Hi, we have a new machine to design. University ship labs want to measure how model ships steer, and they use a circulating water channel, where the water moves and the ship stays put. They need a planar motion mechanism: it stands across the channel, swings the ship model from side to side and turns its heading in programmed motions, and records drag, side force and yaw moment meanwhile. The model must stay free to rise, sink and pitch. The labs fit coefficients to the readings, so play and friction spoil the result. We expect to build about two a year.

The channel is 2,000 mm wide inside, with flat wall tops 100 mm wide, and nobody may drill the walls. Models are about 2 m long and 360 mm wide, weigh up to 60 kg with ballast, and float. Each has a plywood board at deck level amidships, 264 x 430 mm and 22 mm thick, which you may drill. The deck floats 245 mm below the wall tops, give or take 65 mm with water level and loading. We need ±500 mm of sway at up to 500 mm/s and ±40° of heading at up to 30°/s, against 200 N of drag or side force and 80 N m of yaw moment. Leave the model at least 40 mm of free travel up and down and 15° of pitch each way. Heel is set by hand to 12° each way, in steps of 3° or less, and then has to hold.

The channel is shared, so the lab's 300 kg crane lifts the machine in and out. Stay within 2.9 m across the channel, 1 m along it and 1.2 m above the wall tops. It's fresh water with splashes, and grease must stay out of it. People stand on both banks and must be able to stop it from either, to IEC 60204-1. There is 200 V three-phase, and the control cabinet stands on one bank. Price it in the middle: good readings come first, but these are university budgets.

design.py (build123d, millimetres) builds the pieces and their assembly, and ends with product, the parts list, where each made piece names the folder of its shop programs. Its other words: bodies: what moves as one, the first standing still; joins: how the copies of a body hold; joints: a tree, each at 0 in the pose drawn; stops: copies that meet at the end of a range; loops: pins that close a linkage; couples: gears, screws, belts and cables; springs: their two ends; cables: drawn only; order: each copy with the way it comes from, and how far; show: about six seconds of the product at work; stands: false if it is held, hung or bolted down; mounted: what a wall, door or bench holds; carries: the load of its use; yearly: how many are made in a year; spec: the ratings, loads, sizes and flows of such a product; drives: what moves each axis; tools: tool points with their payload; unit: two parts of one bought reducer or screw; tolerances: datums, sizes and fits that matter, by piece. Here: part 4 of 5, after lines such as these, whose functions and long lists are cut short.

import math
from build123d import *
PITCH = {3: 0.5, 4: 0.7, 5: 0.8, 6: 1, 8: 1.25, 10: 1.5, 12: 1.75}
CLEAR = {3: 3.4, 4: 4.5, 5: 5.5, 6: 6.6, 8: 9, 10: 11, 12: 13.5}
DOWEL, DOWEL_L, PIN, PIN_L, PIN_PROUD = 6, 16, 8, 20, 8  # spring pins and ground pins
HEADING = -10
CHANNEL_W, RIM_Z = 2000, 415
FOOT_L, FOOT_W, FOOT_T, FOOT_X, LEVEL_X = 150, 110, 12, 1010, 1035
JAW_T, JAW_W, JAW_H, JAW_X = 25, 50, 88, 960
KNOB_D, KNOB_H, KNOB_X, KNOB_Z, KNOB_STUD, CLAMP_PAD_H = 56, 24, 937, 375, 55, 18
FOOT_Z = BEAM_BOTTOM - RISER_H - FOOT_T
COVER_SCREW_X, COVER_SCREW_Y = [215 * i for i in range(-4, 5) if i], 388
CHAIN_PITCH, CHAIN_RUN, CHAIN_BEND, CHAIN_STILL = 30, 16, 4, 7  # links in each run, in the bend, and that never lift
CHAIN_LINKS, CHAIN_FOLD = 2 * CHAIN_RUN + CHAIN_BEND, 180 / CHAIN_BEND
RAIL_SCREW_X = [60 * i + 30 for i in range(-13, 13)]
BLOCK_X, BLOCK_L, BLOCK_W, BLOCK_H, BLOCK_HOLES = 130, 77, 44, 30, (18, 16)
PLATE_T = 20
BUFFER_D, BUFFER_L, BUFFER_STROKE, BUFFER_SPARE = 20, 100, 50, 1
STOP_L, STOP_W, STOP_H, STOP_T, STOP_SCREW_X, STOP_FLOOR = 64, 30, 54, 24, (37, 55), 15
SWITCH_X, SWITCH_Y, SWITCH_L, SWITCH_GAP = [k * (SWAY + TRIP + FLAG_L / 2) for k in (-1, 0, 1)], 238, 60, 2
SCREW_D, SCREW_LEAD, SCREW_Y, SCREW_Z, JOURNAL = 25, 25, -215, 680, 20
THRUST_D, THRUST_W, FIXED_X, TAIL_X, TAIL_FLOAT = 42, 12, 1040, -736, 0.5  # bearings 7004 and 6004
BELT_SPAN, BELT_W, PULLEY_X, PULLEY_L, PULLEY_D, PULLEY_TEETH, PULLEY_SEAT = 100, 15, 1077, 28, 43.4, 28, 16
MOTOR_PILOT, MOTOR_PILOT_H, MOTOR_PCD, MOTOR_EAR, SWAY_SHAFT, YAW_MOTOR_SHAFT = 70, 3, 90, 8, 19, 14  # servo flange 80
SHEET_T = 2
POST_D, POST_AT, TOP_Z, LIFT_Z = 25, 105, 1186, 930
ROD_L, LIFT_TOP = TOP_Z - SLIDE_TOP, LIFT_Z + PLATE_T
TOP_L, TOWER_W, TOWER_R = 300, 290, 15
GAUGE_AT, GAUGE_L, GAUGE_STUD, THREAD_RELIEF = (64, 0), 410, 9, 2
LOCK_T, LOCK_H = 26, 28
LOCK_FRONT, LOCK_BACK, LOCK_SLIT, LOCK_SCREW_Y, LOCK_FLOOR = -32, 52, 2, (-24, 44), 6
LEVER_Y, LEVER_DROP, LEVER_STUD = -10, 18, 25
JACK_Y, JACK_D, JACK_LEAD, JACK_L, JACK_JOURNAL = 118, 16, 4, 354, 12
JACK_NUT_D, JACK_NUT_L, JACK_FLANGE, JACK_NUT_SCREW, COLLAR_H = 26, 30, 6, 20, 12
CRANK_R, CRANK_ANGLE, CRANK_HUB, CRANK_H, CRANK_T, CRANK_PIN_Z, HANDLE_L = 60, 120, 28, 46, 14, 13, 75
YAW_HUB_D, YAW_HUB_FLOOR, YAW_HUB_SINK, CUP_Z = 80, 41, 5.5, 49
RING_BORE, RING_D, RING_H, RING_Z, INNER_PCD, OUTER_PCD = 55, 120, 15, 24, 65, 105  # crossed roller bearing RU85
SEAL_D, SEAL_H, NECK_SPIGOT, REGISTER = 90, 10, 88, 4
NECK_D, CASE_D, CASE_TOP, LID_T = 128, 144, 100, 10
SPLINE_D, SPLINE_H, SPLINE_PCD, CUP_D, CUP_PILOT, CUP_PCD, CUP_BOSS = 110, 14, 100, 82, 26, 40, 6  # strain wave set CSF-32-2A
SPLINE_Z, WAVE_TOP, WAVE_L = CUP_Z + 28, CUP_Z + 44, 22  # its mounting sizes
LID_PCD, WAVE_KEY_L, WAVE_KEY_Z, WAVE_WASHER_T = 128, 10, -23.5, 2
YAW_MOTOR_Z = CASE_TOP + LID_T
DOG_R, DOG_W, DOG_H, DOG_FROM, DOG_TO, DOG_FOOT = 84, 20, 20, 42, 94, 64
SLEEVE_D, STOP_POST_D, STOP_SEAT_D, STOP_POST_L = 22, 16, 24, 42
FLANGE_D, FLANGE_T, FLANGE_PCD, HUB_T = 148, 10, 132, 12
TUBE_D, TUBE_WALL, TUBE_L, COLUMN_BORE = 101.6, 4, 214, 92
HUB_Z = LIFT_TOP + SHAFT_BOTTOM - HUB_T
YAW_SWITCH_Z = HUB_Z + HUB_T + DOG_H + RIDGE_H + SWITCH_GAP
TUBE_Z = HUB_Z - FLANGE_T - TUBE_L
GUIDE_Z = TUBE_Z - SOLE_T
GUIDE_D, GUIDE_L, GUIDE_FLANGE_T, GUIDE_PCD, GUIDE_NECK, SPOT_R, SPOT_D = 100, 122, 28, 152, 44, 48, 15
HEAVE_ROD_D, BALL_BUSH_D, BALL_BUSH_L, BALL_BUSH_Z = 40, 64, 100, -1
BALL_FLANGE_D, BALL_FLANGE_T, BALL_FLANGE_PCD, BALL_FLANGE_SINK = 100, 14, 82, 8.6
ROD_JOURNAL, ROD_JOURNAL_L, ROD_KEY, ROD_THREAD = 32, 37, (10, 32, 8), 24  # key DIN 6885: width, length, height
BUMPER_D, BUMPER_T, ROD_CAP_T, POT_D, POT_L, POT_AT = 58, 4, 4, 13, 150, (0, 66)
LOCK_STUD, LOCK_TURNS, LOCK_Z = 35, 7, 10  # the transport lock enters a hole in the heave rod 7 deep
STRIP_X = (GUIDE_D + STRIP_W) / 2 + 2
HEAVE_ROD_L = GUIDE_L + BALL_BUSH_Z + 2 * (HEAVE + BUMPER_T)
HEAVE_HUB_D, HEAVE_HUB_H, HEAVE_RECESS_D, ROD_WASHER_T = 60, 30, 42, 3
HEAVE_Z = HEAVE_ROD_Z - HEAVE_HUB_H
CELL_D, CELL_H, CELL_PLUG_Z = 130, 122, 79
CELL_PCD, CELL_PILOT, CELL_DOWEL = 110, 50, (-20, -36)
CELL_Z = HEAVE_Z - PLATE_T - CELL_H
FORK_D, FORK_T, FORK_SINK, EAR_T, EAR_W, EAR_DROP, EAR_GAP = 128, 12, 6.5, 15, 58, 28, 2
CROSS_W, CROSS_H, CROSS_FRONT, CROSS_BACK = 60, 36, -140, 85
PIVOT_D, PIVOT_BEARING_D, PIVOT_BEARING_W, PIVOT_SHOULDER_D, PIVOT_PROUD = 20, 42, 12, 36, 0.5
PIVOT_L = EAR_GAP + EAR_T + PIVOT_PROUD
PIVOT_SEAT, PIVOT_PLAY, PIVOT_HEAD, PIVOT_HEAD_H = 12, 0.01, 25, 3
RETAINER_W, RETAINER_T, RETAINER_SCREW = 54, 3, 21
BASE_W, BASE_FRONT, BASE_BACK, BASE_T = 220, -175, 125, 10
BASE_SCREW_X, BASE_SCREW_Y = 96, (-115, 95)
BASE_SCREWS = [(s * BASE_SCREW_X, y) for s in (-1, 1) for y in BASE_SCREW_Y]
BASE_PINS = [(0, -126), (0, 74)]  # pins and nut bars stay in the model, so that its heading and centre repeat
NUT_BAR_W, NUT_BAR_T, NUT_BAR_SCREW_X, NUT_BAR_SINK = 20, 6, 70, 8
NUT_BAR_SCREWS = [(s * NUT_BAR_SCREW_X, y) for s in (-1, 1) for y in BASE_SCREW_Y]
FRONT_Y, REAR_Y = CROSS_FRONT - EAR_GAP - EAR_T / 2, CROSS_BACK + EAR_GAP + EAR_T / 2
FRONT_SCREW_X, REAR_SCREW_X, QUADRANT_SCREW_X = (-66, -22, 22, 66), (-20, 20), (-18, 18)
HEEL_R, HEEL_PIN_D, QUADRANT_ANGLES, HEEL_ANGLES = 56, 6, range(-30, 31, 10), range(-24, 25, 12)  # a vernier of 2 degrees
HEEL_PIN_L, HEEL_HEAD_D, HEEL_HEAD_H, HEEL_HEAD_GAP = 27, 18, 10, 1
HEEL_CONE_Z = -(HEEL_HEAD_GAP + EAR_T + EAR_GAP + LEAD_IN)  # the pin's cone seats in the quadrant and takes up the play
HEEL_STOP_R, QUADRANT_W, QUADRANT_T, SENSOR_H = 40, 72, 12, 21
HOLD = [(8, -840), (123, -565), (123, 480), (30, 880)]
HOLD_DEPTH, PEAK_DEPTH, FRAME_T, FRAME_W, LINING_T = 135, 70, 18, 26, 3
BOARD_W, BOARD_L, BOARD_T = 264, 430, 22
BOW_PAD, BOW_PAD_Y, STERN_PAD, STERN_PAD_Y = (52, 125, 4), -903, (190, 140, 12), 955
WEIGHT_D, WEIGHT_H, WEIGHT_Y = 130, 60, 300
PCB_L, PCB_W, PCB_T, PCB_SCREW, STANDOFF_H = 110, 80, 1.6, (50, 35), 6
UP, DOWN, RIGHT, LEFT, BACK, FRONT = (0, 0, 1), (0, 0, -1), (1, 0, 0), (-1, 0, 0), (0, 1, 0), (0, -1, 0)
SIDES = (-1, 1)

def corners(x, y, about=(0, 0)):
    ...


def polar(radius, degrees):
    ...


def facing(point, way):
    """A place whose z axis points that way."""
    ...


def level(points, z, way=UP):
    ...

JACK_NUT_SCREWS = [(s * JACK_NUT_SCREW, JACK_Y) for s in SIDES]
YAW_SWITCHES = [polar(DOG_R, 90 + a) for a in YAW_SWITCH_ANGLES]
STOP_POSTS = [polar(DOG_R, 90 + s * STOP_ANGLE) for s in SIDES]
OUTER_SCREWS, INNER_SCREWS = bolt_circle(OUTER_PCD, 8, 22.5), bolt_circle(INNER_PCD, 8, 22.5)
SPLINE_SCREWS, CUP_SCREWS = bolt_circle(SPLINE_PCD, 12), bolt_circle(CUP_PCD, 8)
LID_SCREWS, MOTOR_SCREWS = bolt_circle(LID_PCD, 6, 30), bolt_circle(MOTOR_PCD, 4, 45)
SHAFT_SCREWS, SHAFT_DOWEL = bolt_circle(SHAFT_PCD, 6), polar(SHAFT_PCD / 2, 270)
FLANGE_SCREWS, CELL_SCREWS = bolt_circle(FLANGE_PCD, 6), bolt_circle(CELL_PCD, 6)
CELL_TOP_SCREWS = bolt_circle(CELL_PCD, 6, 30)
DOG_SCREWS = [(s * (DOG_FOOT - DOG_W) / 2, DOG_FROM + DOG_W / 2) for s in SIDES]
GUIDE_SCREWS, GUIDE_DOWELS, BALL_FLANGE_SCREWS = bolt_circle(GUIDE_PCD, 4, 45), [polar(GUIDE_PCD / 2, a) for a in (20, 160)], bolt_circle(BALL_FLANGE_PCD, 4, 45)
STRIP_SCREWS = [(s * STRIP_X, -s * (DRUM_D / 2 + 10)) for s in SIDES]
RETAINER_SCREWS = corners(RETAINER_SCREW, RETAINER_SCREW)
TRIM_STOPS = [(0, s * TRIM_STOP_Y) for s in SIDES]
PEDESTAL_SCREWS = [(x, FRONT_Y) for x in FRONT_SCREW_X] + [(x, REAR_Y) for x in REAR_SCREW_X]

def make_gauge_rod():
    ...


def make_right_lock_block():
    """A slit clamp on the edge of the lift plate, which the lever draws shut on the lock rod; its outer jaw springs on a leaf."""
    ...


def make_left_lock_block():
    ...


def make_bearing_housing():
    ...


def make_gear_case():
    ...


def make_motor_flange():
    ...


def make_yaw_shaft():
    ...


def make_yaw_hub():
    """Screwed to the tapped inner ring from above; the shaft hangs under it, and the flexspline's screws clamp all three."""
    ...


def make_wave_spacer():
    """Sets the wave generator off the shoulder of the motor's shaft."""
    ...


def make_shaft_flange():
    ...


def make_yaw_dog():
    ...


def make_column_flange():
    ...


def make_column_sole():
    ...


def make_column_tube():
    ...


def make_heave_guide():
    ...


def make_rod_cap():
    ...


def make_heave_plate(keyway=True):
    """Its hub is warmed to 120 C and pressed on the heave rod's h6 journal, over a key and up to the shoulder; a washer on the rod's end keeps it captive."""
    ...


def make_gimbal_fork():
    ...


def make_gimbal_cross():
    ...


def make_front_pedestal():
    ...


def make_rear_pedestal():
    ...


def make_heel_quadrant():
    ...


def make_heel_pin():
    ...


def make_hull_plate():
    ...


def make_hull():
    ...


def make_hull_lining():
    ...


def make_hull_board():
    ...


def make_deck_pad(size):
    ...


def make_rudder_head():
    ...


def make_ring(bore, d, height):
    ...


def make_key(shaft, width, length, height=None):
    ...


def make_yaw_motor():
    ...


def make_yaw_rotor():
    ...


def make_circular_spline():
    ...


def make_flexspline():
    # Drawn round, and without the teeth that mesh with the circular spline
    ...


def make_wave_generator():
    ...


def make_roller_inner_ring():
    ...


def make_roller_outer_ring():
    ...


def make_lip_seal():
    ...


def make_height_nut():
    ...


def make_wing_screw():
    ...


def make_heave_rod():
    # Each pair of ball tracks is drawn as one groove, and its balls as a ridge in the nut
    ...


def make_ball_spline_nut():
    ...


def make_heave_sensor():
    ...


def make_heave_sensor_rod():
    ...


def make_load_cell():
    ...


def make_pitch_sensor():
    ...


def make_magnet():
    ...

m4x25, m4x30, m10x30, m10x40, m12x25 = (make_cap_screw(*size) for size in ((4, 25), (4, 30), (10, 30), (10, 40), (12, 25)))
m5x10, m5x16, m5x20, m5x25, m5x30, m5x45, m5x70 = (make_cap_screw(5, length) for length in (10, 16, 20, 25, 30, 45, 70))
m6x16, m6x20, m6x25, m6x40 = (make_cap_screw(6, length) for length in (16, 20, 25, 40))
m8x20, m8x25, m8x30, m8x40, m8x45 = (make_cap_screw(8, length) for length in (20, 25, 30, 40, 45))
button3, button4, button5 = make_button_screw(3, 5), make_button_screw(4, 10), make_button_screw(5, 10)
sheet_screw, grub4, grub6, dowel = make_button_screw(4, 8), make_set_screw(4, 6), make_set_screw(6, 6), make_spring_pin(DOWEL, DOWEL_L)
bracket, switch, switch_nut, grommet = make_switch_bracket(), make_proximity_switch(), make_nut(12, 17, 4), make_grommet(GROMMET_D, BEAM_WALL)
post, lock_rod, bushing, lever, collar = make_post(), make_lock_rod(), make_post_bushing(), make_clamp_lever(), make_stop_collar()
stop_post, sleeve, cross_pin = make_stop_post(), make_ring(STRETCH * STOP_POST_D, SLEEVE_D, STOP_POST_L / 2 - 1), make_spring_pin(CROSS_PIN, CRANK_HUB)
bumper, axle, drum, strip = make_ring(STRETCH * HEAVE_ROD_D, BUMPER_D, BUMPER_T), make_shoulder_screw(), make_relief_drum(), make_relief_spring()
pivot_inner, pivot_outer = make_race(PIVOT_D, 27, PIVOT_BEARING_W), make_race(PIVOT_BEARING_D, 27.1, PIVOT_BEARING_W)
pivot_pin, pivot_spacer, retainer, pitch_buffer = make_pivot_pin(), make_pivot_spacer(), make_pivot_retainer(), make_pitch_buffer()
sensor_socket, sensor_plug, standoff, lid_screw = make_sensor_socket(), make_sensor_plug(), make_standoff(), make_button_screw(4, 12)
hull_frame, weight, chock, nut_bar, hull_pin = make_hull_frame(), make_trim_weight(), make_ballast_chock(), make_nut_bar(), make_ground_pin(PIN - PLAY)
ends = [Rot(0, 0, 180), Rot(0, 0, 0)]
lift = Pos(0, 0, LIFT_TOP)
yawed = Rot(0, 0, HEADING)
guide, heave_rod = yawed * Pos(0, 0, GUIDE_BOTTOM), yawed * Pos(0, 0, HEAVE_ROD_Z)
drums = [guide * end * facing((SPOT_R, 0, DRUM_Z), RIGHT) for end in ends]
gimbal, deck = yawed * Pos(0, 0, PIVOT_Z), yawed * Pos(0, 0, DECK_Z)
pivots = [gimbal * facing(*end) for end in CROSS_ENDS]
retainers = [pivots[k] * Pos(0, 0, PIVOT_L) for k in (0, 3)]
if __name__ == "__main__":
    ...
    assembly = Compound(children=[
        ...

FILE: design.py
        Pos(0, JACK_Y, LIFT_Z) * make_height_nut(),  # Height nut-1
        *[place * m5x16 for place in level(JACK_NUT_SCREWS, LIFT_Z - JACK_FLANGE, DOWN)],  # Height nut screw
        lift * Pos(-TOWER_W / 2, 0, 0) * make_left_lock_block(),  # Left lock block-1
        lift * Pos(TOWER_W / 2, 0, 0) * make_right_lock_block(),  # Right lock block-1
        *[lift * facing((s * (TOWER_W / 2 + LOCK_FLOOR), y, -PLATE_T / 2), (s, 0, 0)) * m5x16 for s in SIDES for y in LOCK_SCREW_Y],  # Lock block screw
        *[lift * Pos(0, LEVER_Y, -LEVER_DROP) * end * facing((TOWER_W / 2 + LOCK_T, 0, 0), RIGHT) * lever for end in ends],  # Clamp lever
        lift * Pos(*GAUGE_AT, YAW_MOTOR_Z) * make_gauge_rod(),  # Gauge rod-1
        *[place * switch for place in level(YAW_SWITCHES, YAW_SWITCH_Z, DOWN)],  # Yaw switch
        *[place * switch_nut for place in level(YAW_SWITCHES, LIFT_TOP)],  # Yaw switch nut
        *[place * stop_post for place in level(STOP_POSTS, LIFT_Z - STOP_POST_L)],  # Stop post
        *[place * sleeve for place in level(STOP_POSTS, LIFT_Z - STOP_POST_L / 2, DOWN)],  # Buffer sleeve
        *[place * m10x30 for place in level(STOP_POSTS, LIFT_TOP)],  # Stop post screw
        lift * make_bearing_housing(),  # Bearing housing-1
        lift * Pos(0, 0, REGISTER) * make_lip_seal(),  # Lip seal-1
        lift * Pos(0, 0, RING_Z) * make_roller_outer_ring(),  # Yaw bearing outer ring-1
        lift * make_gear_case(),  # Gear case-1
        *[place * m5x70 for place in level(OUTER_SCREWS, LIFT_Z, DOWN)],  # Case screw
        lift * Pos(0, 0, SPLINE_Z) * make_circular_spline(),  # Circular spline-1
        *[lift * place * m5x25 for place in level(SPLINE_SCREWS, SPLINE_Z + SPLINE_H)],  # Spline screw
        lift * Pos(0, 0, CASE_TOP) * make_motor_flange(),  # Motor flange-1
        *[lift * place * m5x16 for place in level(LID_SCREWS, YAW_MOTOR_Z - 5)],  # Motor flange screw
        lift * Pos(0, 0, YAW_MOTOR_Z) * make_yaw_motor(),  # Yaw motor-1
        *[lift * place * m6x20 for place in level(MOTOR_SCREWS, YAW_MOTOR_Z + MOTOR_EAR)],  # Yaw motor screw
        lift * Pos(0, 0, YAW_MOTOR_Z) * make_yaw_rotor(),  # Yaw rotor-1
        lift * Pos(0, 0, YAW_MOTOR_Z + WAVE_KEY_Z) * make_key(YAW_MOTOR_SHAFT, 5, WAVE_KEY_L),  # Yaw motor key-1
        lift * Pos(0, 0, WAVE_TOP) * make_wave_spacer(),  # Wave spacer-1
        lift * Pos(0, 0, WAVE_TOP) * make_wave_generator(),  # Wave generator-1
        lift * facing((0, 0, WAVE_TOP - WAVE_L), DOWN) * make_ring(CLEAR[5], 18, WAVE_WASHER_T),  # Shaft end washer-1
        lift * facing((0, 0, WAVE_TOP - WAVE_L - WAVE_WASHER_T), DOWN) * m5x20,  # Shaft end screw with thread lock-1

        yawed * lift * make_yaw_shaft(),  # Yaw shaft-1
        yawed * lift * Pos(0, 0, RING_Z) * make_roller_inner_ring(),  # Yaw bearing inner ring-1
        yawed * lift * make_yaw_hub(),  # Yaw hub-1
        *[yawed * lift * place * m5x16 for place in level(INNER_SCREWS, CUP_Z - YAW_HUB_SINK)],  # Inner ring screw
        yawed * lift * Pos(0, 0, YAW_HUB_FLOOR) * m10x30,  # Yaw hub screw-1
        yawed * lift * Pos(0, 0, CUP_Z) * make_flexspline(),  # Flexspline-1
        *[yawed * lift * place * m8x45 for place in level(CUP_SCREWS, CUP_Z + CUP_BOSS)],  # Flexspline screw with thread lock
        yawed * Pos(*SHAFT_DOWEL, HUB_Z + HUB_T - DOWEL_L / 2) * dowel,  # Shaft dowel-1
        yawed * Pos(0, 0, HUB_Z) * make_shaft_flange(),  # Shaft flange-1
        *[yawed * place * m8x30 for place in level(SHAFT_SCREWS, HUB_Z - REGISTER, DOWN)],  # Shaft screw
        yawed * Pos(0, 0, HUB_Z + HUB_T) * make_yaw_dog(),  # Yaw dog-1
        *[yawed * place * m8x20 for place in level(DOG_SCREWS, HUB_Z + HUB_T + DOG_H - 9)],  # Dog screw
        yawed * Pos(0, 0, TUBE_Z + TUBE_L) * make_column_flange(),  # Column flange-1
        yawed * Pos(0, 0, GUIDE_Z) * make_column_sole(),  # Column sole-1
        yawed * Pos(0, 0, TUBE_Z) * make_column_tube(),  # Column tube-1
        *[yawed * place * m6x20 for place in level(FLANGE_SCREWS, TUBE_Z + TUBE_L, DOWN)],  # Column screw
        yawed * Pos(0, 0, GUIDE_Z) * make_heave_guide(),  # Heave guide-1
        *[yawed * place * m8x40 for place in level(GUIDE_SCREWS, GUIDE_Z - GUIDE_FLANGE_T, DOWN)],  # Guide screw
        *[yawed * place * dowel for place in level(GUIDE_DOWELS, GUIDE_Z - DOWEL_L / 2)],  # Guide dowel
        yawed * Pos(0, 0, GUIDE_Z + BALL_BUSH_Z) * make_ball_spline_nut(),  # Ball spline nut-1
        *[yawed * place * m8x20 for place in level(BALL_FLANGE_SCREWS, GUIDE_Z + BALL_BUSH_Z - BALL_FLANGE_SINK)],  # Spline nut screw with thread lock
        guide * Pos(*POT_AT, 0) * make_heave_sensor(),  # Heave sensor-1
        yawed * facing((0, POT_AT[1] + POT_D / 2 + 6, GUIDE_Z - GUIDE_FLANGE_T / 2), BACK) * grub6,  # Sensor set screw-1
        guide * facing((0, -SPOT_R - LOCK_TURNS * PITCH[8], LOCK_Z), FRONT) * make_wing_screw(),  # Transport lock-1
        *[place * axle for place in drums],  # Drum axle
        *[place * drum for place in drums],  # Relief drum
        *[yawed * end * Pos(STRIP_X, 0, HEAVE_Z) * strip for end in ends],  # Relief spring
        *[yawed * place * button4 for place in level(STRIP_SCREWS, HEAVE_Z + SHEET_T)],  # Strip screw with thread lock

        yawed * Pos(0, 0, HEAVE_Z) * make_heave_plate(),  # Heave plate-1
        heave_rod * make_heave_rod(),  # Heave rod-1
        heave_rod * Pos(0, 0, -ROD_JOURNAL_L / 2) * make_key(ROD_JOURNAL, *ROD_KEY),  # Heave rod key-1
        *[heave_rod * Pos(0, 0, z) * bumper for z in (0, HEAVE_ROD_L - BUMPER_T)],  # Heave bumper
        heave_rod * Pos(0, 0, HEAVE_ROD_L) * make_rod_cap(),  # Rod cap-1
        heave_rod * Pos(0, 0, HEAVE_ROD_L + ROD_CAP_T) * m12x25,  # Rod cap screw with thread lock-1
        heave_rod * facing((0, 0, -ROD_JOURNAL_L), DOWN) * make_ring(13, 37, ROD_WASHER_T),  # Heave rod washer-1
        heave_rod * facing((0, 0, -ROD_JOURNAL_L - ROD_WASHER_T), DOWN) * m12x25,  # Heave rod screw with thread lock-1
        yawed * Pos(*POT_AT, HEAVE_Z) * make_heave_sensor_rod(),  # Heave sensor rod-1
        yawed * Pos(0, 0, CELL_Z) * make_load_cell(),  # Load cell-1
        *[yawed * Pos(*CELL_DOWEL, z - DOWEL_L / 2) * dowel for z in (CELL_Z + CELL_H, CELL_Z)],  # Cell dowel
        *[yawed * place * m6x20 for place in level(CELL_TOP_SCREWS, HEAVE_Z - 8)],  # Cell screw
        *[yawed * place * m6x16 for place in level(CELL_SCREWS, CELL_Z - FORK_T + FORK_SINK, DOWN)],  # Fork screw with thread lock
        *[yawed * place * pitch_buffer for place in level(TRIM_STOPS, CELL_Z - FORK_T, DOWN)],  # Pitch buffer
        gimbal * make_gimbal_fork(),  # Gimbal fork-1
        gimbal * make_gimbal_cross(),  # Gimbal cross-1
        *[place * pivot_pin for place in pivots],  # Pivot pin
        *[place * Pos(0, 0, PIVOT_L + PIVOT_HEAD_H) * m8x45 for place in pivots],  # Pivot screw
        *[place * pivot_spacer for place in pivots],  # Pivot spacer
        *[place * Pos(0, 0, PIVOT_L - PIVOT_BEARING_W) * pivot_inner for place in pivots],  # Pivot bearing inner ring
        *[place * Pos(0, 0, PIVOT_L - PIVOT_BEARING_W) * pivot_outer for place in pivots],  # Pivot bearing outer ring
        *[place * retainer for place in retainers],  # Pivot retainer

        *[place * hole * lid_screw for place in retainers for hole in level(RETAINER_SCREWS, RETAINER_T)],  # Retainer screw with thread lock
        pivots[1] * Pos(0, 0, PIVOT_L + PIVOT_HEAD_H + 8) * make_magnet(),  # Sensor magnet-1
        pivots[1] * Pos(0, 0, EAR_GAP + EAR_T) * make_pitch_sensor(),  # Pitch sensor-1
        *[pivots[1] * place * button4 for place in level(RETAINER_SCREWS, EAR_GAP + EAR_T + RETAINER_T)],  # Pitch sensor screw
        gimbal * Pos(0, CROSS_FRONT + QUADRANT_T / 2, 0) * make_heel_quadrant(),  # Heel quadrant-1
        *[gimbal * facing((x, CROSS_FRONT + QUADRANT_T / 2, -CROSS_H / 2), DOWN) * m5x45 for x in QUADRANT_SCREW_X],  # Quadrant screw
        gimbal * facing((0, CROSS_FRONT, HEEL_STOP_R), FRONT) * m5x10,  # Heel stop screw with thread lock-1
        gimbal * Pos(0, FRONT_Y, 0) * make_front_pedestal(),  # Front pedestal-1
        gimbal * Pos(0, REAR_Y, 0) * make_rear_pedestal(),  # Rear pedestal-1
        gimbal * facing((0, FRONT_Y - EAR_T / 2 - HEEL_HEAD_GAP, HEEL_R), FRONT) * make_heel_pin(),  # Heel pin-1
        deck * make_hull_plate(),  # Hull plate-1
        *[deck * place * m6x16 for place in level(PEDESTAL_SCREWS, 6.5, DOWN)],  # Pedestal screw with thread lock
        *[deck * place * m6x40 for place in level(BASE_SCREWS, BASE_T)],  # Hull screw
        deck * make_hull(),  # Model hull-1
        deck * make_hull_lining(),  # Model lining-1
        deck * make_hull_board(),  # Hull board-1
        *[deck * Pos(0, y, -BOARD_T - NUT_BAR_T) * nut_bar for y in BASE_SCREW_Y],  # Nut bar
        *[deck * place * m5x20 for place in level(NUT_BAR_SCREWS, -NUT_BAR_SINK)],  # Nut bar screw
        *[deck * place * hull_pin for place in level(BASE_PINS, PIN_PROUD - PIN_L)],  # Hull dowel
        *[deck * Pos(0, y, 0) * hull_frame for y in (HOLD[1][1] + LINING_T + FRAME_T / 2, HOLD[2][1] - LINING_T - FRAME_T / 2)],  # Model frame
        deck * Pos(0, BOW_PAD_Y, 0) * make_deck_pad(BOW_PAD),  # Bow pad-1
        deck * Pos(0, STERN_PAD_Y, 0) * make_deck_pad(STERN_PAD),  # Stern pad-1
        deck * Pos(0, STERN_PAD_Y, STERN_PAD[2]) * make_rudder_head(),  # Rudder head-1
        *[deck * Pos(0, s * WEIGHT_Y, LINING_T - HOLD_DEPTH) * weight for s in SIDES],  # Trim weight
        *[deck * Pos(0, s * WEIGHT_Y, LINING_T - HOLD_DEPTH) * chock for s in SIDES],  # Ballast chock
    ])


# The product's pieces: how many there are, the body that carries them, and how they are made or what is bought

def made(folder, material, finish, **more):
    return {"folder": folder, "material": material, "finish": finish, **more}


def bought(name, material=None, finish=None, grams=None, threads=None, **more):
    given = {"bought": name, "material": material, "finish": finish, "grams": grams, "threads": threads, **more}
    return {word: value for word, value in given.items() if value is not None}


def rustless(name):
    return bought(name, STAINLESS, "stainless steel")


def male(d, z0, z1, pitch=None):
    return [{"male": True, "d": d, "pitch": pitch or PITCH[d], "from": [0, 0, z0], "to": [0, 0, z1]}]


def female(d, z0, z1, pitch=None, at=((0, 0),)):
    return [{"male": False, "d": d, "pitch": pitch or PITCH[d], "from": [x, y, z0], "to": [x, y, z1]} for x, y in at]


def cross_thread(d, start, end, pitch=None):
    return [{"male": False, "d": d, "pitch": pitch or PITCH[d], "from": start, "to": end}]


STEEL, SHEET, STAINLESS, ALU, SHAFTING = "mild steel S235", "steel DC01", "stainless steel 304", "aluminium 6061-T6", "hardened shaft steel"
STRONG_ALU, HARD, BLUE, BRIGHT, BLACK = "aluminium 7075-T6", "bearing steel 100Cr6", "#1560bd paint", "aluminium", "black paint"
SPRING, FOAM = "stainless spring steel 301", "foam"
GUIDE = "profile rail guide HGH20CA, size 20, black-chromed, rail 1536 with two wipered blocks, greased from the top"
BALL_SCREW = "ball screw 25 x 25 lead, preloaded, with wipered flange nut, grease port in its barrel, ends machined"
LEAD_SCREW = "lead screw Tr16x4 with bronze flange nut, end machined, cross-drilled"
SWAY_SERVO = "AC servo motor 750 W 200 V, 2.39 N m, 3000 rpm, with absolute encoder and 24 V brake 2.4 N m"
YAW_SERVO = "AC servo motor 400 W 200 V, 1.27 N m, 3000 rpm, with absolute encoder and 24 V brake 1.3 N m"
REDUCER = "strain wave reducer component set CSF-32-100-2A"
CROSSED_ROLLER = "crossed roller bearing RU85, 55x120x15, preloaded"
ANGULAR = "angular contact ball bearing 7004, 20x42x12, sealed"
PIVOT_BEARING = "stainless ball bearing 6004, 20x42x12, with low-friction seals"
BALL_SPLINE = "ball spline LF40, black-chromed, flange nut without seals, shaft ends machined"
RELIEF = "constant-force spring 55 N, stainless strip 25 x 0.4, on a ball-bearing drum, with end angle"
NEEDLES = "needle thrust bearing AXK 1226 with two AS washers, 12x26x4"
POTENTIOMETER = "linear potentiometer 5 kohm, 110 stroke, IP66, with M8 plug"
PROXIMITY = bought("inductive proximity switch M12x1 x 60, flush, range 4, 10 to 30 V, PNP, with M12 plug", "brass", "chrome", 25, male(12, 0, 3 - SWITCH_L, 1))
SPRING_DOWEL = bought("slotted spring pin ISO 8752 6x16", SPRING, "stainless steel", 2)
GROUND_PIN = bought("ISO2338 8x20")
SWITCH_NUT = bought("sensor lock nut M12x1", "brass", "chrome", 4, female(12, 0, 4, 1))
CHAIN = "cable drag chain 42 x 25, pitch 30, R39, with dividers and end brackets"
# The first links are hinged like the rest, but never leave the cover, and count with the bridge
CHAIN_BODIES = ["bridge"] * CHAIN_STILL + [f"chain link {k}" for k in range(CHAIN_STILL, CHAIN_LINKS - 1)] + ["slide"]
MODEL = "the customer's ship model"
EARTHED = 4 * ["bridge"] + ["slide", "lift", "slide"]  # both panels, both beams, slide plate, lift plate, chain arm

PARTS = {
    "Front beam": (1, "bridge", made("front_beam", STEEL, BLUE)),
    "Rear beam": (1, "bridge", made("rear_beam", STEEL, BLUE)),
    "End member": (2, "bridge", made("end_member", STEEL, BLUE)),
    "Rail pad": (2, "bridge", made("rail_pad", STEEL, BLUE)),
    "Drive shelf": (1, "bridge", made("drive_shelf", STEEL, BLUE)),
    "Tail shelf": (1, "bridge", made("tail_shelf", STEEL, BLUE)),
    "Foot riser": (4, "bridge", made("foot_riser", STEEL, BLUE)),
    "Foot plate": (4, "bridge", made("foot_plate", STEEL, BLUE, threads=female(12, 0, FOOT_T, at=[(LEVEL_X - FOOT_X, 0)]))),
    "Clamp bracket": (4, "bridge", made("clamp_bracket", STEEL, BLUE, threads=cross_thread(12, *[[s * JAW_T / 2, 0, KNOB_Z - FOOT_Z] for s in SIDES]))),
    "Eye boss": (4, "bridge", made("eye_boss", STEEL, BLUE)),
    "End cap": (2, "bridge", made("end_cap", STEEL, BLUE)),
    "Panel frame": (2, "bridge", made("panel_frame", STEEL, BLUE)),
    "Front panel": (1, "bridge", made("connector_panel", STAINLESS, "stainless steel")),
    "Rear panel": (1, "bridge", made("connector_panel", STAINLESS, "stainless steel")),
    "Earth lug": (2, "bridge", made("earth_lug", STEEL, BLUE)),
    "Button plate": (2, "bridge", made("button_plate", SHEET, "yellow paint")),
    "Front cover": (1, "bridge", made("front_cover", STEEL, BLUE)),
    "Rear cover": (1, "bridge", made("rear_cover", STEEL, BLUE)),
    "Drip tray": (1, "bridge", made("drip_tray", STAINLESS, "stainless steel")),
    "Switch bracket": (3, "bridge", made("switch_bracket", STAINLESS, "stainless steel")),
    "Stop block": (4, "bridge", made("stop_block", ALU, BRIGHT, threads=cross_thread(BUFFER_D, *[[x, 0, BLOCK_H + PLATE_T / 2] for x in (0, STOP_T)], 1.5))),
    "Fixed housing": (1, "bridge", made("fixed_housing", ALU, BRIGHT)),
    "Tail housing": (1, "bridge", made("tail_housing", ALU, BRIGHT)),
    "Bearing cap": (2, "bridge", made("bearing_cap", STEEL, "zinc steel")),
    "Motor bracket": (1, "bridge", made("motor_bracket", STEEL, BLUE)),
    "Belt guard": (1, "bridge", made("belt_guard", STAINLESS, "stainless steel")),
    "Guard end": (2, "bridge", made("guard_end", STAINLESS, "stainless steel")),
    "Guard back": (1, "bridge", made("guard_back", STAINLESS, "stainless steel")),
    "Guard sill": (1, "bridge", made("guard_sill", STAINLESS, "stainless steel")),
    "Nut housing": (1, "slide", made("nut_housing", ALU, BRIGHT)),
    "Slide plate": (1, "slide", made("slide_plate", ALU, BRIGHT)),
    "Switch flag": (1, "slide", made("switch_flag", STEEL, "zinc steel")),
    "Arm spacer": (1, "slide", made("arm_spacer", ALU, BRIGHT)),
    "Chain arm": (1, "slide", made("chain_arm", STEEL, BLUE)),
    "Amplifier box": (1, "slide", made("amplifier_box", ALU, BRIGHT)),
    "Lid gasket": (1, "slide", made("lid_gasket", FOAM, "black rubber")),  # closed-cell EPDM
    "Box lid": (1, "slide", made("box_lid", "aluminium 5052-H32", BRIGHT)),
    "Amplifier board": (1, "slide", made("amplifier_board", "FR4", "green plastic")),
    "Post": (4, "slide", made("post", SHAFTING, "chrome")),
    "Lock rod": (2, "slide", made("lock_rod", STAINLESS, "stainless steel")),
    "Top plate": (1, "slide", made("top_plate", ALU, BRIGHT)),
    "Screw bush": (1, "slide", made("screw_bush", "phosphor bronze", "bronze")),
    "Crank": (1, "crank", made("crank", ALU, BRIGHT)),
    "Lift plate": (1, "lift", made("lift_plate", ALU, BRIGHT, threads=female(12, 0, -PLATE_T, 1, YAW_SWITCHES))),
    "Left lock block": (1, "lift", made("left_lock_block", STRONG_ALU, BRIGHT)),
    "Right lock block": (1, "lift", made("right_lock_block", STRONG_ALU, BRIGHT)),
    "Gauge rod": (1, "lift", made("gauge_rod", STAINLESS, "steel", threads=male(6, -THREAD_RELIEF, -GAUGE_STUD))),
    "Stop post": (2, "lift", made("stop_post", STAINLESS, "stainless steel")),
    "Bearing housing": (1, "lift", made("bearing_housing", ALU, BRIGHT)),
    "Gear case": (1, "lift", made("gear_case", ALU, BRIGHT)),
    "Motor flange": (1, "lift", made("motor_flange", ALU, BRIGHT, threads=female(6, LID_T, 0, at=[GAUGE_AT]))),
    "Yaw shaft": (1, "column", made("yaw_shaft", STAINLESS, "stainless steel")),
    "Yaw hub": (1, "column", made("yaw_hub", STAINLESS, "stainless steel")),
    "Wave spacer": (1, "yaw rotor", made("wave_spacer", STAINLESS, "stainless steel")),
    "Shaft flange": (1, "column", made("shaft_flange", STEEL, BLUE)),
    "Yaw dog": (1, "column", made("yaw_dog", STEEL, "zinc steel")),
    "Column flange": (1, "column", made("column_flange", STEEL, BLUE)),
    "Column sole": (1, "column", made("column_sole", STEEL, BLUE)),
    "Column tube": (1, "column", made("column_tube", STEEL, BLUE)),
    "Heave guide": (1, "column", made("heave_guide", ALU, BRIGHT)),
    "Rod cap": (1, "heave", made("rod_cap", STAINLESS, "stainless steel")),
    "Heave plate": (1, "heave", made("heave_plate", ALU, BLACK)),
    "Gimbal fork": (1, "heave", made("gimbal_fork", ALU, BLACK)),
    "Gimbal cross": (1, "cross", made("gimbal_cross", ALU, BLACK)),
    "Pivot spacer": (4, "cross", made("pivot_spacer", STAINLESS, "stainless steel")),
    "Pivot pin": (4, "cross", made("pivot_pin", STAINLESS, "stainless steel")),
    "Pivot retainer": (2, ["heave", "model"], made("pivot_retainer", STAINLESS, "stainless steel")),
    "Heel quadrant": (1, "cross", made("heel_quadrant", ALU, BLACK)),
    "Front pedestal": (1, "model", made("front_pedestal", ALU, BLACK, threads=cross_thread(8, [0, -EAR_T / 2, HEEL_R], [0, EAR_T / 2, HEEL_R]))),
    "Rear pedestal": (1, "model", made("rear_pedestal", ALU, BLACK)),
    "Heel pin": (1, "heel pin", made("heel_pin", STAINLESS, "stainless steel", threads=male(8, -THREAD_RELIEF, HEEL_CONE_Z + 1))),
    "Hull plate": (1, "model", made("hull_plate", ALU, BLACK)),
    "Nut bar": (2, "model", made("nut_bar", STAINLESS, "stainless steel")),

    "Lifting eye": (4, "bridge", bought("eye bolt DIN 580 M12", STAINLESS, "stainless steel", 180, male(12, 0, -20))),
    "Levelling foot": (4, "bridge", bought("levelling foot M12, pad 70, rated 7 kN", STAINLESS, "black plastic", 200, male(12, 23, 70))),
    "Foot nut": (4, "bridge", rustless("ISO4035 M12")),
    "Clamp knob": (4, [f"knob {k}" for k in (1, 2, 3, 4)], bought("lobed knob 56 with stainless stud M12x55", STAINLESS, "black plastic", 100, male(12, 0, -KNOB_STUD))),
    "Clamp pad": (4, [f"knob {k}" for k in (1, 2, 3, 4)], bought("swivel thrust pad 32, M12", STAINLESS, "black plastic", 40, female(12, 18, 8))),
    "Panel socket": (8, "bridge", bought("circular panel socket M23 with M20 bush, 250 V 20 A, IP67, each keyed its own way", "brass", "chrome", 50, male(20, 0, -12, 1.5))),
    "Stop button": (2, "bridge", bought("emergency stop button 40, two NC contacts 24 V 3 A, IP65, with M12 plug", "PA6", "red plastic", 60, male(22, 0, -12, 1))),
    "Panel nut": (8, "bridge", bought("panel nut M20x1.5", "brass", "chrome", 7, female(20, 0, 5, 1.5))),
    "Button nut": (2, "bridge", bought("panel nut M22x1", "brass", "chrome", 8, female(22, 0, 5, 1))),
    "Earth terminal": (7, EARTHED, bought("serrated crimp ring terminal M5, 2.5 mm2", "copper", "zinc steel", 1)),
    "Earth washer": (7, EARTHED, bought("serrated lock washer DIN 6798 A5.3", SPRING, "stainless steel", 0.3)),
    "Rail": (2, "bridge", bought(GUIDE, HARD, "steel", 3000)),
    "Rail block": (4, "slide", bought(GUIDE, HARD, "steel", 300, female(5, BLOCK_H, BLOCK_H - 6, at=corners(*BLOCK_HOLES)))),
    "Buffer": (4, "bridge", bought("adjustable hydraulic shock absorber M20x1.5, stroke 50, 60 J", "steel C45", "chrome", 230, male(BUFFER_D, 0, -BUFFER_L, 1.5))),
    "Buffer nut": (4, "bridge", bought("lock nut M20x1.5", "steel C45", "chrome", 13, female(BUFFER_D, 0, 6, 1.5))),
    "Cover plug": (3, "bridge", bought("blind grommet for hole 16", "rubber EPDM", "black rubber", 1)),
    "Grease nipple": (5, "slide", bought("flush grease nipple DIN 3405 A M6", STAINLESS, "stainless steel", 2, male(6, 0, -5))),
    "Sway switch": (3, "bridge", PROXIMITY),
    "Sway switch nut": (6, "bridge", SWITCH_NUT),
    "Grommet": (4, "bridge", bought("cable grommet for hole 20", "rubber EPDM", "black rubber", 2)),
    "Chain grommet": (1, "bridge", bought("slit strain-relief grommet for hole 38 and five cables", "rubber EPDM", "black rubber", 10)),
    "Chain anchor": (1, "bridge", bought(CHAIN, "PA6", "black plastic", 12)),
    "Chain link": (CHAIN_LINKS - 2, CHAIN_BODIES[1:-1], bought(CHAIN, "PA6", "black plastic", 9)),
    "Chain end": (1, "slide", bought(CHAIN, "PA6", "black plastic", 14)),
    "Ball screw": (1, "sway screw", bought(BALL_SCREW, HARD, "steel", 6500, male(JOURNAL, FIXED_X - 2, FIXED_X + 16, 1) + male(JOURNAL, TAIL_X + 2.5, TAIL_X - 15.5, 1))),
    "Ball nut": (1, "slide", bought(BALL_SCREW, HARD, "steel", 700)),
    "Fixed bearing inner ring": (2, "sway screw", bought(ANGULAR, HARD, "steel", 23)),
    "Fixed bearing outer ring": (2, "bridge", bought(ANGULAR, HARD, "steel", 45)),
    "Tail bearing inner ring": (1, "sway screw", bought("BEARING 6004")),  # sealed, 2RS
    "Tail bearing outer ring": (1, "bridge", bought("BEARING 6004")),
    "Bearing lock nut": (2, "sway screw", bought("self-locking bearing nut M20x1", "steel C45", "blackened steel", 30, female(JOURNAL, 0, 13, 1))),
    "Screw key": (1, "sway screw", bought("parallel key DIN 6885 A 5x5x16", "steel C45", "steel", 3)),
    "Screw pulley": (1, "sway screw", bought("timing pulley 28-5M-15, bore 16 with keyway", ALU, BRIGHT, 85, cross_thread(4, [17, 0, PULLEY_L - 4], [PULLEY_SEAT / 2, 0, PULLEY_L - 4]))),
    "Motor pulley": (1, "sway rotor", bought("timing pulley 28-5M-15, bore 19 with keyway", ALU, BRIGHT, 80, cross_thread(4, [17, 0, PULLEY_L - 4], [SWAY_SHAFT / 2, 0, PULLEY_L - 4]))),
    "Belt": (1, "bridge", bought("toothed belt HTD 340-5M-15", "rubber CR", "black rubber", 20)),
    "Sway motor": (1, "bridge", bought(SWAY_SERVO, ALU, "black paint", 2000)),
    "Sway rotor": (1, "sway rotor", bought(SWAY_SERVO, "steel C45", "steel", 900)),
    "Sway motor key": (1, "sway rotor", bought("parallel key DIN 6885 A 6x6x16", "steel C45", "steel", 4)),
    # The sockets' crimped wires pass the box's holes singly, and are clipped into the board's plugs on the bench
    "Sensor socket": (7, "slide", bought("M12 panel socket, keyed, IP67, with crimped wires", "brass", "chrome", 14, male(12, 0, -8, 1) + male(12, 14, 4, 1))),
    "Sensor plug": (7, "slide", bought("M12 cable plug, keyed, screened, IP67", "PA6", "black plastic", 15, female(12, 6, 14, 1))),
    "Cable clamp": (2, ["slide", "lift"], bought("split strain-relief clamp for five cables", "PA6", "black plastic", 14)),
    "Thrust bearing washer": (1, "slide", bought(NEEDLES, HARD, "steel", 3)),
    "Thrust bearing": (1, "crank", bought(NEEDLES, HARD, "steel", 6)),
    "Slide grommet": (2, "slide", bought("cable bush for hole 32", "rubber EPDM", "black rubber", 6)),
    "Cable clip": (3, "slide", bought("P-clip for cable 5", "PA6", "black plastic", 1)),
    "Standoff": (4, "slide", bought("hexagon spacer M3 x 6, male and female", "brass", "chrome", 1, male(3, 0, -5) + female(3, STANDOFF_H, 1))),
    "Height screw": (1, "crank", bought(LEAD_SCREW, STAINLESS, "stainless steel", 500)),
    "Height nut": (1, "lift", bought(LEAD_SCREW, "phosphor bronze", "bronze", 140)),
    "Stop collar": (2, "crank", bought("pinned collar DIN 705 B16", STAINLESS, "stainless steel", 38)),
    "Crank handle": (1, "crank", bought("revolving handle 14 x 75, stud M6", STAINLESS, "black plastic", 35, male(6, 0, -12))),
    "Post bushing": (4, "lift", bought("linear ball bushing with centre flange LMKC25UU, 25x40x112", HARD, "chrome", 540)),
    "Clamp lever": (2, ["left lever", "right lever"], bought("adjustable clamp lever 63, stud M6x25", "steel C45", "#e0501a paint", 70, male(6, 0, -LEVER_STUD))),
    "Yaw switch": (3, "lift", PROXIMITY),
    "Yaw switch nut": (3, "lift", SWITCH_NUT),
    "Buffer sleeve": (2, "lift", bought("rubber buffer sleeve 16x22x20", "rubber NBR", "black rubber", 4)),
    "Lip seal": (1, "lift", bought("radial lip seal DIN 3760 75x90x10", "rubber NBR", "black rubber", 30)),
    "Yaw bearing outer ring": (1, "lift", bought(CROSSED_ROLLER, HARD, "steel", 650)),
    "Yaw bearing inner ring": (1, "column", bought(CROSSED_ROLLER, HARD, "steel", 350, female(5, RING_H, 0, at=INNER_SCREWS))),
    "Circular spline": (1, "lift", bought(REDUCER, "ductile iron", "steel", 480)),
    "Flexspline": (1, "column", bought(REDUCER, "alloy steel 42CrMo4", "steel", 130)),
    "Wave generator": (1, "yaw rotor", bought(REDUCER, HARD, "steel", 280)),
    "Yaw motor": (1, "lift", bought(YAW_SERVO, ALU, "black paint", 1900)),
    "Yaw rotor": (1, "yaw rotor", bought(YAW_SERVO, "steel C45", "steel", 500, female(5, -30, -19))),
    "Yaw motor key": (1, "yaw rotor", bought("parallel key DIN 6885 A 5x5x10", "steel C45", "steel", 2)),
    "Ball spline nut": (1, "column", bought(BALL_SPLINE, HARD, "steel", 1600)),
    "Heave rod": (1, "heave", bought(BALL_SPLINE, HARD, "steel", 2400, female(12, -ROD_JOURNAL_L, ROD_THREAD - ROD_JOURNAL_L) + female(12, HEAVE_ROD_L, HEAVE_ROD_L - ROD_THREAD))),
    "Heave rod key": (1, "heave", bought("parallel key DIN 6885 A 10x8x32", STAINLESS, "stainless steel", 19)),
    "Heave bumper": (2, "heave", bought("rubber bumper ring 40x58x4", "rubber NBR", "black rubber", 7)),
    "Relief drum": (2, "column", bought(RELIEF, SPRING, "stainless steel", 70)),
    "Relief spring": (2, "heave", bought(RELIEF, SPRING, "stainless steel", 24)),
    "Heave sensor": (1, "column", bought(POTENTIOMETER, ALU, BRIGHT, 50)),
    "Heave sensor rod": (1, "heave", bought(POTENTIOMETER, STAINLESS, "stainless steel", 14, male(4, 0, -8))),
    "Transport lock": (1, "transport lock", bought("wing screw DIN 316 M8x35 with nylon patch", STAINLESS, "stainless steel", 26, male(8, 0, -LOCK_STUD))),
    "Load cell": (1, "heave", bought("three-component load cell, Fx Fy 300 N, Mz 100 N m, 350 ohm bridges, overload stops, IP66", STAINLESS, "stainless steel", 3000,
                                     female(6, 0, 12, at=CELL_SCREWS) + female(6, CELL_H, CELL_H - 12, at=CELL_TOP_SCREWS))),
    "Pitch buffer": (2, "heave", bought("rubber buffer 15 x 8 with stud M4", "rubber NBR", "black rubber", 4, male(4, 0, -10))),
    "Pivot bearing inner ring": (4, "cross", bought(PIVOT_BEARING, "stainless steel 420", "steel", 23)),
    "Pivot bearing outer ring": (4, ["heave", "heave", "model", "model"], bought(PIVOT_BEARING, "stainless steel 420", "steel", 45)),
    "Sensor magnet": (1, "cross", bought("diametral magnet sealed in a ribbed hexagon plug 6", "PBT-GF30", "black plastic", 1)),
    "Pitch sensor": (1, "heave", bought("contactless magnetic angle encoder 5 V, IP67", "PBT-GF30", "black plastic", 25)),

    "Model hull": (1, "model", bought(MODEL + ": laminated hull", "plywood", "white paint", 24000, prop=True)),
    "Model lining": (1, "model", bought(MODEL + ": lining", "plywood", "teak", 1200, prop=True)),
    "Hull board": (1, "model", bought(MODEL + ": mounting board", "plywood", "oak", 1400, prop=True)),
    "Model frame": (2, "model", bought(MODEL + ": frame", "plywood", "oak", 200, prop=True)),
    "Bow pad": (1, "model", bought(MODEL + ": bow pad", "plywood", "pine", 15, prop=True)),
    "Stern pad": (1, "model", bought(MODEL + ": stern pad", "plywood", "pine", 190, prop=True)),
    "Rudder head": (1, "model", bought(MODEL + ": rudder head", "PA6", "grey plastic", 170, prop=True)),
    "Trim weight": (2, "model", bought("knob weight 6 kg", "cast iron", "blackened steel", 6000, prop=True)),
    "Ballast chock": (2, "model", bought(MODEL + ": ballast chock", "plywood", "teak", 130, prop=True)),
    "Hull dowel": (2, "model", bought("ISO2338 8x20", STAINLESS, "stainless steel", prop=True)),

    # Set screws, and all screws that sway or turn, go in with medium thread lock
    "Panel screw": (8, "bridge", rustless("ISO7380 M5x10")),
    "Earth stud": (2, "bridge", rustless("ISO7380 M5x10")),
    "Earth nut": (2, "bridge", rustless("ISO4032 M5")),
    "Earth screw": (4, EARTHED[2:-1], rustless("ISO4762 M5x10")),
    "Arm earth screw": (1, "slide", rustless("ISO4762 M5x30")),
    "Button plate screw": (8, "bridge", rustless("ISO7380 M4x8")),
    "Rail screw": (2 * len(RAIL_SCREW_X), "bridge", bought("ISO4762 M5x16")),
    "Stop block screw": (8, "bridge", bought("ISO4762 M6x25")),
    "Tray screw": (4, "bridge", rustless("ISO7380 M4x8")),
    "Switch bracket screw": (6, "bridge", bought("ISO7380 M4x8")),
    "Cover screw": (2 * len(COVER_SCREW_X), "bridge", rustless("ISO7380 M4x8")),
    "Chain anchor screw": (2, "bridge", bought("ISO7380 M4x10")),
    "Housing screw": (4, "bridge", bought("ISO4762 M8x25")),
    "Housing dowel": (4, "bridge", GROUND_PIN),
    "Bearing cap screw": (8, "bridge", bought("ISO4762 M5x16")),
    "Hub set screw": (2, ["sway screw", "sway rotor"], bought("ISO4026 M4x6")),
    "Bracket washer": (4, "bridge", bought("ISO7089 M6")),
    "Bracket screw": (4, "bridge", bought("ISO4762 M6x25")),
    "Sway motor screw": (4, "bridge", bought("ISO4762 M6x20")),
    "Guard screw": (2, "bridge", bought("ISO7380 M4x8")),
    "Sill screw": (2, "bridge", bought("ISO7380 M4x8")),
    "Ball nut screw": (4, "slide", bought("ISO4762 M6x20")),
    "Slide screw": (16, "slide", bought("ISO4762 M5x16")),
    "Nut housing screw": (4, "slide", bought("ISO4762 M6x20")),
    "Nut housing dowel": (2, "slide", GROUND_PIN),
    "Block dowel": (2, "slide", GROUND_PIN),
    "Flag screw": (2, "slide", bought("ISO7380 M5x10")),
    "Arm screw": (2, "slide", bought("ISO4762 M5x30")),
    "Chain end screw": (2, "slide", bought("ISO7380 M4x8")),
    "Arm clamp screw": (2, "slide", bought("ISO4762 M4x25")),
    "Lift clamp screw": (2, "lift", bought("ISO4762 M4x30")),
    "Box screw": (4, "slide", bought("ISO4762 M5x25")),
    "Clip screw": (3, "slide", bought("ISO7380 M4x8")),
    "Board screw": (4, "slide", bought("ISO7380 M3x5")),
    "Lid screw": (4, "slide", rustless("ISO7380 M4x12")),
    "Post washer": (8, "slide", bought("ISO7089 M10")),
    "Post screw": (8, "slide", rustless("ISO4762 M10x40")),
    "Lock rod screw": (4, "slide", rustless("ISO4762 M5x30")),
    "Cross pin": (3, "crank", bought("slotted spring pin ISO 8752 4x28", SPRING, "stainless steel", 2)),
    "Bushing screw": (16, "lift", rustless("ISO4762 M5x16")),
    "Height nut screw": (2, "lift", bought("ISO4762 M5x16")),
    "Lock block screw": (4, "lift", rustless("ISO4762 M5x16")),
    "Stop post screw": (2, "lift", bought("ISO4762 M10x30")),
    "Case screw": (8, "lift", bought("ISO4762 M5x70")),
    "Spline screw": (12, "lift", bought("ISO4762 M5x25")),
    "Motor flange screw": (6, "lift", bought("ISO4762 M5x16")),
    "Yaw motor screw": (4, "lift", bought("ISO4762 M6x20")),
    "Shaft end washer": (1, "yaw rotor", bought("wide washer ISO 7094 M5", STEEL, "zinc steel", 4)),
    "Shaft end screw with thread lock": (1, "yaw rotor", bought("ISO4762 M5x20")),
    "Inner ring screw": (8, "column", bought("ISO4762 M5x16")),
    "Yaw hub screw": (1, "column", bought("ISO4762 M10x30")),
    "Flexspline screw with thread lock": (8, "column", bought("ISO4762 M8x45")),
    "Shaft dowel": (1, "column", SPRING_DOWEL),
    "Shaft screw": (6, "column", bought("ISO4762 M8x30")),
    "Dog screw": (2, "column", bought("ISO4762 M8x20")),
    "Column screw": (6, "column", bought("ISO4762 M6x20")),
    "Guide screw": (4, "column", rustless("ISO4762 M8x40")),
    "Guide dowel": (2, "column", SPRING_DOWEL),
    "Spline nut screw with thread lock": (4, "column", bought("ISO4762 M8x20")),
    "Drum axle": (2, "column", bought("shoulder screw ISO 7379 8x30 M6, thread lock", STAINLESS, "stainless steel", 19, male(6, 0, -11))),
    "Strip screw with thread lock": (2, "heave", rustless("ISO7380 M4x10")),
    "Sensor set screw": (1, "column", rustless("ISO4026 M6x6")),
    "Heave rod screw with thread lock": (1, "heave", rustless("ISO4762 M12x25")),
    "Heave rod washer": (1, "heave", bought("wide washer ISO 7093 M12", STAINLESS, "stainless steel", 22)),
    "Rod cap screw with thread lock": (1, "heave", rustless("ISO4762 M12x25")),
    "Cell dowel": (2, "heave", SPRING_DOWEL),
    "Cell screw": (6, "heave", rustless("ISO4762 M6x20")),
    "Fork screw with thread lock": (6, "heave", rustless("ISO4762 M6x16")),
    "Pitch sensor screw": (4, "heave", rustless("ISO7380 M4x10")),
    "Pivot screw": (4, "cross", rustless("ISO4762 M8x45")),
    "Retainer screw with thread lock": (8, 4 * ["heave"] + 4 * ["model"], rustless("ISO7380 M4x12")),
    "Quadrant screw": (2, "cross", rustless("ISO4762 M5x45")),
    "Heel stop screw with thread lock": (1, "cross", rustless("ISO4762 M5x10")),
    "Pedestal screw with thread lock": (6, "model", rustless("ISO4762 M6x16")),
    "Hull screw": (4, "model", rustless("ISO4762 M6x40")),
    "Nut bar screw": (4, "model", rustless("ISO4762 M5x20")),
}


def each(name, *numbers):
    return [f"{name}-{k}" for k in numbers or range(1, PARTS[name][0] + 1)]


def put(way, travel, *names, **more):
    """One step of the assembly; a name without a number stands for all its copies."""
    return {"put": [copy for name in names for copy in (each(name) if name in PARTS else [name])], "from": way, "travel": travel, **more}


def bench(name, way, travel, first, *steps):
    """A group that is built aside, and its way in."""
    return [{"group": name, "steps": [{"put": first}, *steps]}, put(way, travel, "@" + name)]


def headed(x, y, z):
    """A point or direction of the yawed parts, on the bridge."""
    c, s = polar(1, HEADING)
    return [x * c - y * s, x * s + y * c, z]


def earthing(k, way, fastener):
    return [put(way, 50, f"Earth terminal-{k}"), put(way, 50, f"Earth washer-{k}"), put(way, 50, fastener)]


def panel_steps(k, name):
    four = range(4 * k - 3, 4 * k + 1)
    return bench(name.lower(), RIGHT, 50, each(name), put(RIGHT, 30, *each("Panel socket", *four), f"Earth stud-{k}"), put(LEFT, 30, *each("Panel nut", *four)), *earthing(k, LEFT, f"Earth nut-{k}"))


def pivot_steps(k, way):
    inward = [-v for v in way]
    rings = put(inward, 35, f"Pivot bearing inner ring-{k}", f"Pivot bearing outer ring-{k}")
    return [*bench(f"pivot {k}", way, 35, [f"Pivot pin-{k}"], rings, put(inward, 20, f"Pivot spacer-{k}")), put(way, 50, f"Pivot screw-{k}")]


def joint(name, kind, on, at, axis, limits=None, moves=None, **more):
    return {"name": name, "type": kind, "on": on, "moves": moves or name, "at": at, "axis": axis, **({"range": limits} if limits else {}), **more}


BODIES = {"bridge": []}
for piece, (count, carried_by, _) in PARTS.items():
    for copy, body in zip(each(piece), carried_by if isinstance(carried_by, list) else [carried_by] * count):
        BODIES.setdefault(body, []).append(copy)

PORT, STARBOARD, AHEAD, ASTERN = headed(*RIGHT), headed(*LEFT), headed(*FRONT), headed(*BACK)
PIN_WAY = [*polar(1, CRANK_ANGLE - 90), 0]
BEAMS = ["Front beam-1", "Rear beam-1"]
KNOB_OPEN = 360 * (CHANNEL_W / 2 - CLAMP_PAD_H - JAW_X - JAW_T / 2) / PITCH[12]
UNLOCKED = {"left lever": 90, "right lever": 90}

# Fillet welds: MAG on the bridge and column, TIG on the guard and the tray's corners
JOINS = [[member, tube, "weld"] for member in each("End member") for tube in BEAMS]
JOINS += [[copy, BEAMS[k % 2], "weld"] for piece in ("Rail pad", "Foot riser", "Eye boss", "End cap", "Earth lug", "Panel frame") for k, copy in enumerate(each(piece))]
JOINS += [[bracket, plate, "weld"] for bracket, plate in zip(each("Clamp bracket"), each("Foot plate"))]
JOINS += [[plate, riser, "weld"] for plate, riser in zip(each("Foot plate"), each("Foot riser"))]
JOINS += [["Drive shelf-1", BEAMS[0], "weld"], ["Drive shelf-1", "End member-2", "weld"], ["Tail shelf-1", BEAMS[0], "weld"]]
JOINS += [[end, "Column tube-1", "weld"] for end in ("Column flange-1", "Column sole-1")] + [[wall, "Belt guard-1", "weld"] for wall in each("Guard end") + each("Guard back")]
JOINS += [[a, b, "press"] for a, b in [
    ("Screw bush-1", "Top plate-1"), ("Lip seal-1", "Bearing housing-1"), ("Shaft dowel-1", "Yaw shaft-1"), ("Sensor magnet-1", "Pivot screw-2"),
    *[(pin, "Height screw-1") for pin in each("Cross pin")], *[(pin, "Heave guide-1") for pin in each("Guide dowel")],
    *[(pin, "Load cell-1") for pin in each("Cell dowel")], *zip(each("Buffer sleeve"), each("Stop post")), *zip(each("Heave bumper"), 2 * each("Heave rod")), ("Heave rod-1", "Heave plate-1"),
    *zip(each("Housing dowel"), 2 * ["Drive shelf-1"] + 2 * ["Tail shelf-1"]), *[(pin, "Slide plate-1") for pin in each("Nut housing dowel") + each("Block dowel")],
    *[(copy, "Hull board-1") for copy in each("Hull dowel")]]]
JOINS += [[copy, "Model hull-1", "glue"] for copy in ("Hull board-1", "Model lining-1", "Bow pad-1", "Stern pad-1")] + [[copy, "Model lining-1", "glue"] for copy in each("Model frame") + each("Ballast chock")]
JOINS += [["Rudder head-1", "Stern pad-1", "glue"]] + [[weight, "Model lining-1", "rests"] for weight in each("Trim weight")]

WELDING = [
    {"put": ["Front beam-1"]}, put(BACK, 20, "End member"), put(BACK, 20, "Rear beam-1"), put(UP, 80, "Drive shelf-1"), put(BACK, 20, "Tail shelf-1"), put(UP, 30, "Rail pad", "Eye boss"),
    put(DOWN, 20, "Foot riser"), put(DOWN, 20, "Foot plate"), put(DOWN, 20, "Clamp bracket"), put(LEFT, 20, "End cap"), put(RIGHT, 50, "Earth lug"), put(RIGHT, 20, "Panel frame")]
BRIDGE_FITTINGS = [
    *[step for k in (1, 2, 3, 4) for step in bench(f"foot {k}", DOWN, 50, each("Levelling foot", k), put(UP, 60, f"Foot nut-{k}"))],
    put(RIGHT, 60, *each("Clamp knob", 1, 2)), put(LEFT, 60, *each("Clamp knob", 3, 4)), put(LEFT, 12, *each("Clamp pad", 1, 2)), put(RIGHT, 12, *each("Clamp pad", 3, 4)),
    put(UP, 30, "Rail"), put(UP, 30, "Rail screw"), put(LEFT, 700, *each("Rail block", 1, 2)), put(RIGHT, 700, *each("Rail block", 3, 4)),
    put(UP, 30, "Stop block"), put(UP, 70, "Stop block screw"), put(LEFT, 80, *each("Buffer", 1, 2)), put(RIGHT, 80, *each("Buffer", 3, 4)),
    put(LEFT, 85, *each("Buffer nut", 1, 2)), put(RIGHT, 85, *each("Buffer nut", 3, 4)),
    put(BACK, 20, "Drip tray"), put(BACK, 15, "Tray screw"), put(FRONT, 20, "Switch bracket", "Grommet"), put(FRONT, 15, "Switch bracket screw"),
    put(UP, 40, "Sway switch"), put(DOWN, 25, *each("Sway switch nut", 1, 2, 3)), put(UP, 40, *each("Sway switch nut", 4, 5, 6))]
SWAY_DRIVE = [
    put(UP, 10, "Guard sill"), put(UP, 60, "Sill screw"), put(UP, 20, "Housing dowel"),
    *bench("ball screw", UP, 100, ["Ball screw-1", "Ball nut-1"],
           put(LEFT, 800, "Nut housing"), put(RIGHT, 30, "Ball nut screw"), put(RIGHT, 120, "Fixed housing"),
           *[put(RIGHT, 100, f"Fixed bearing inner ring-{k}", f"Fixed bearing outer ring-{k}") for k in (1, 2)],
           put(RIGHT, 80, "Bearing lock nut-1"), put(RIGHT, 80, "Bearing cap-1"), put(RIGHT, 25, *each("Bearing cap screw", 1, 2, 3, 4)),
           put(UP, 10, "Screw key"), put(RIGHT, 40, "Screw pulley"), put(BACK, 15, "Hub set screw-1"),
           put(LEFT, 50, "Tail housing"), put(LEFT, 30, "Tail bearing inner ring", "Tail bearing outer ring"),
           put(LEFT, 30, "Bearing lock nut-2"), put(LEFT, 30, "Bearing cap-2"), put(LEFT, 25, *each("Bearing cap screw", 5, 6, 7, 8))),
    put(DOWN, 30, "Housing screw"),
    *bench("sway motor", UP, 110, ["Sway motor-1", "Sway rotor-1"],
           put(LEFT, 50, "Motor bracket"), put(RIGHT, 150, "Sway motor screw"), put(UP, 10, "Sway motor key"), put(LEFT, 40, "Motor pulley"), put(BACK, 15, "Hub set screw-2")),
    {"put": ["Belt-1"], "in_place": "wound"},  # it is slipped over the pulleys while the loose bracket is pushed toward the screw
    put(UP, 10, "Bracket washer"), put(UP, 30, "Bracket screw")]
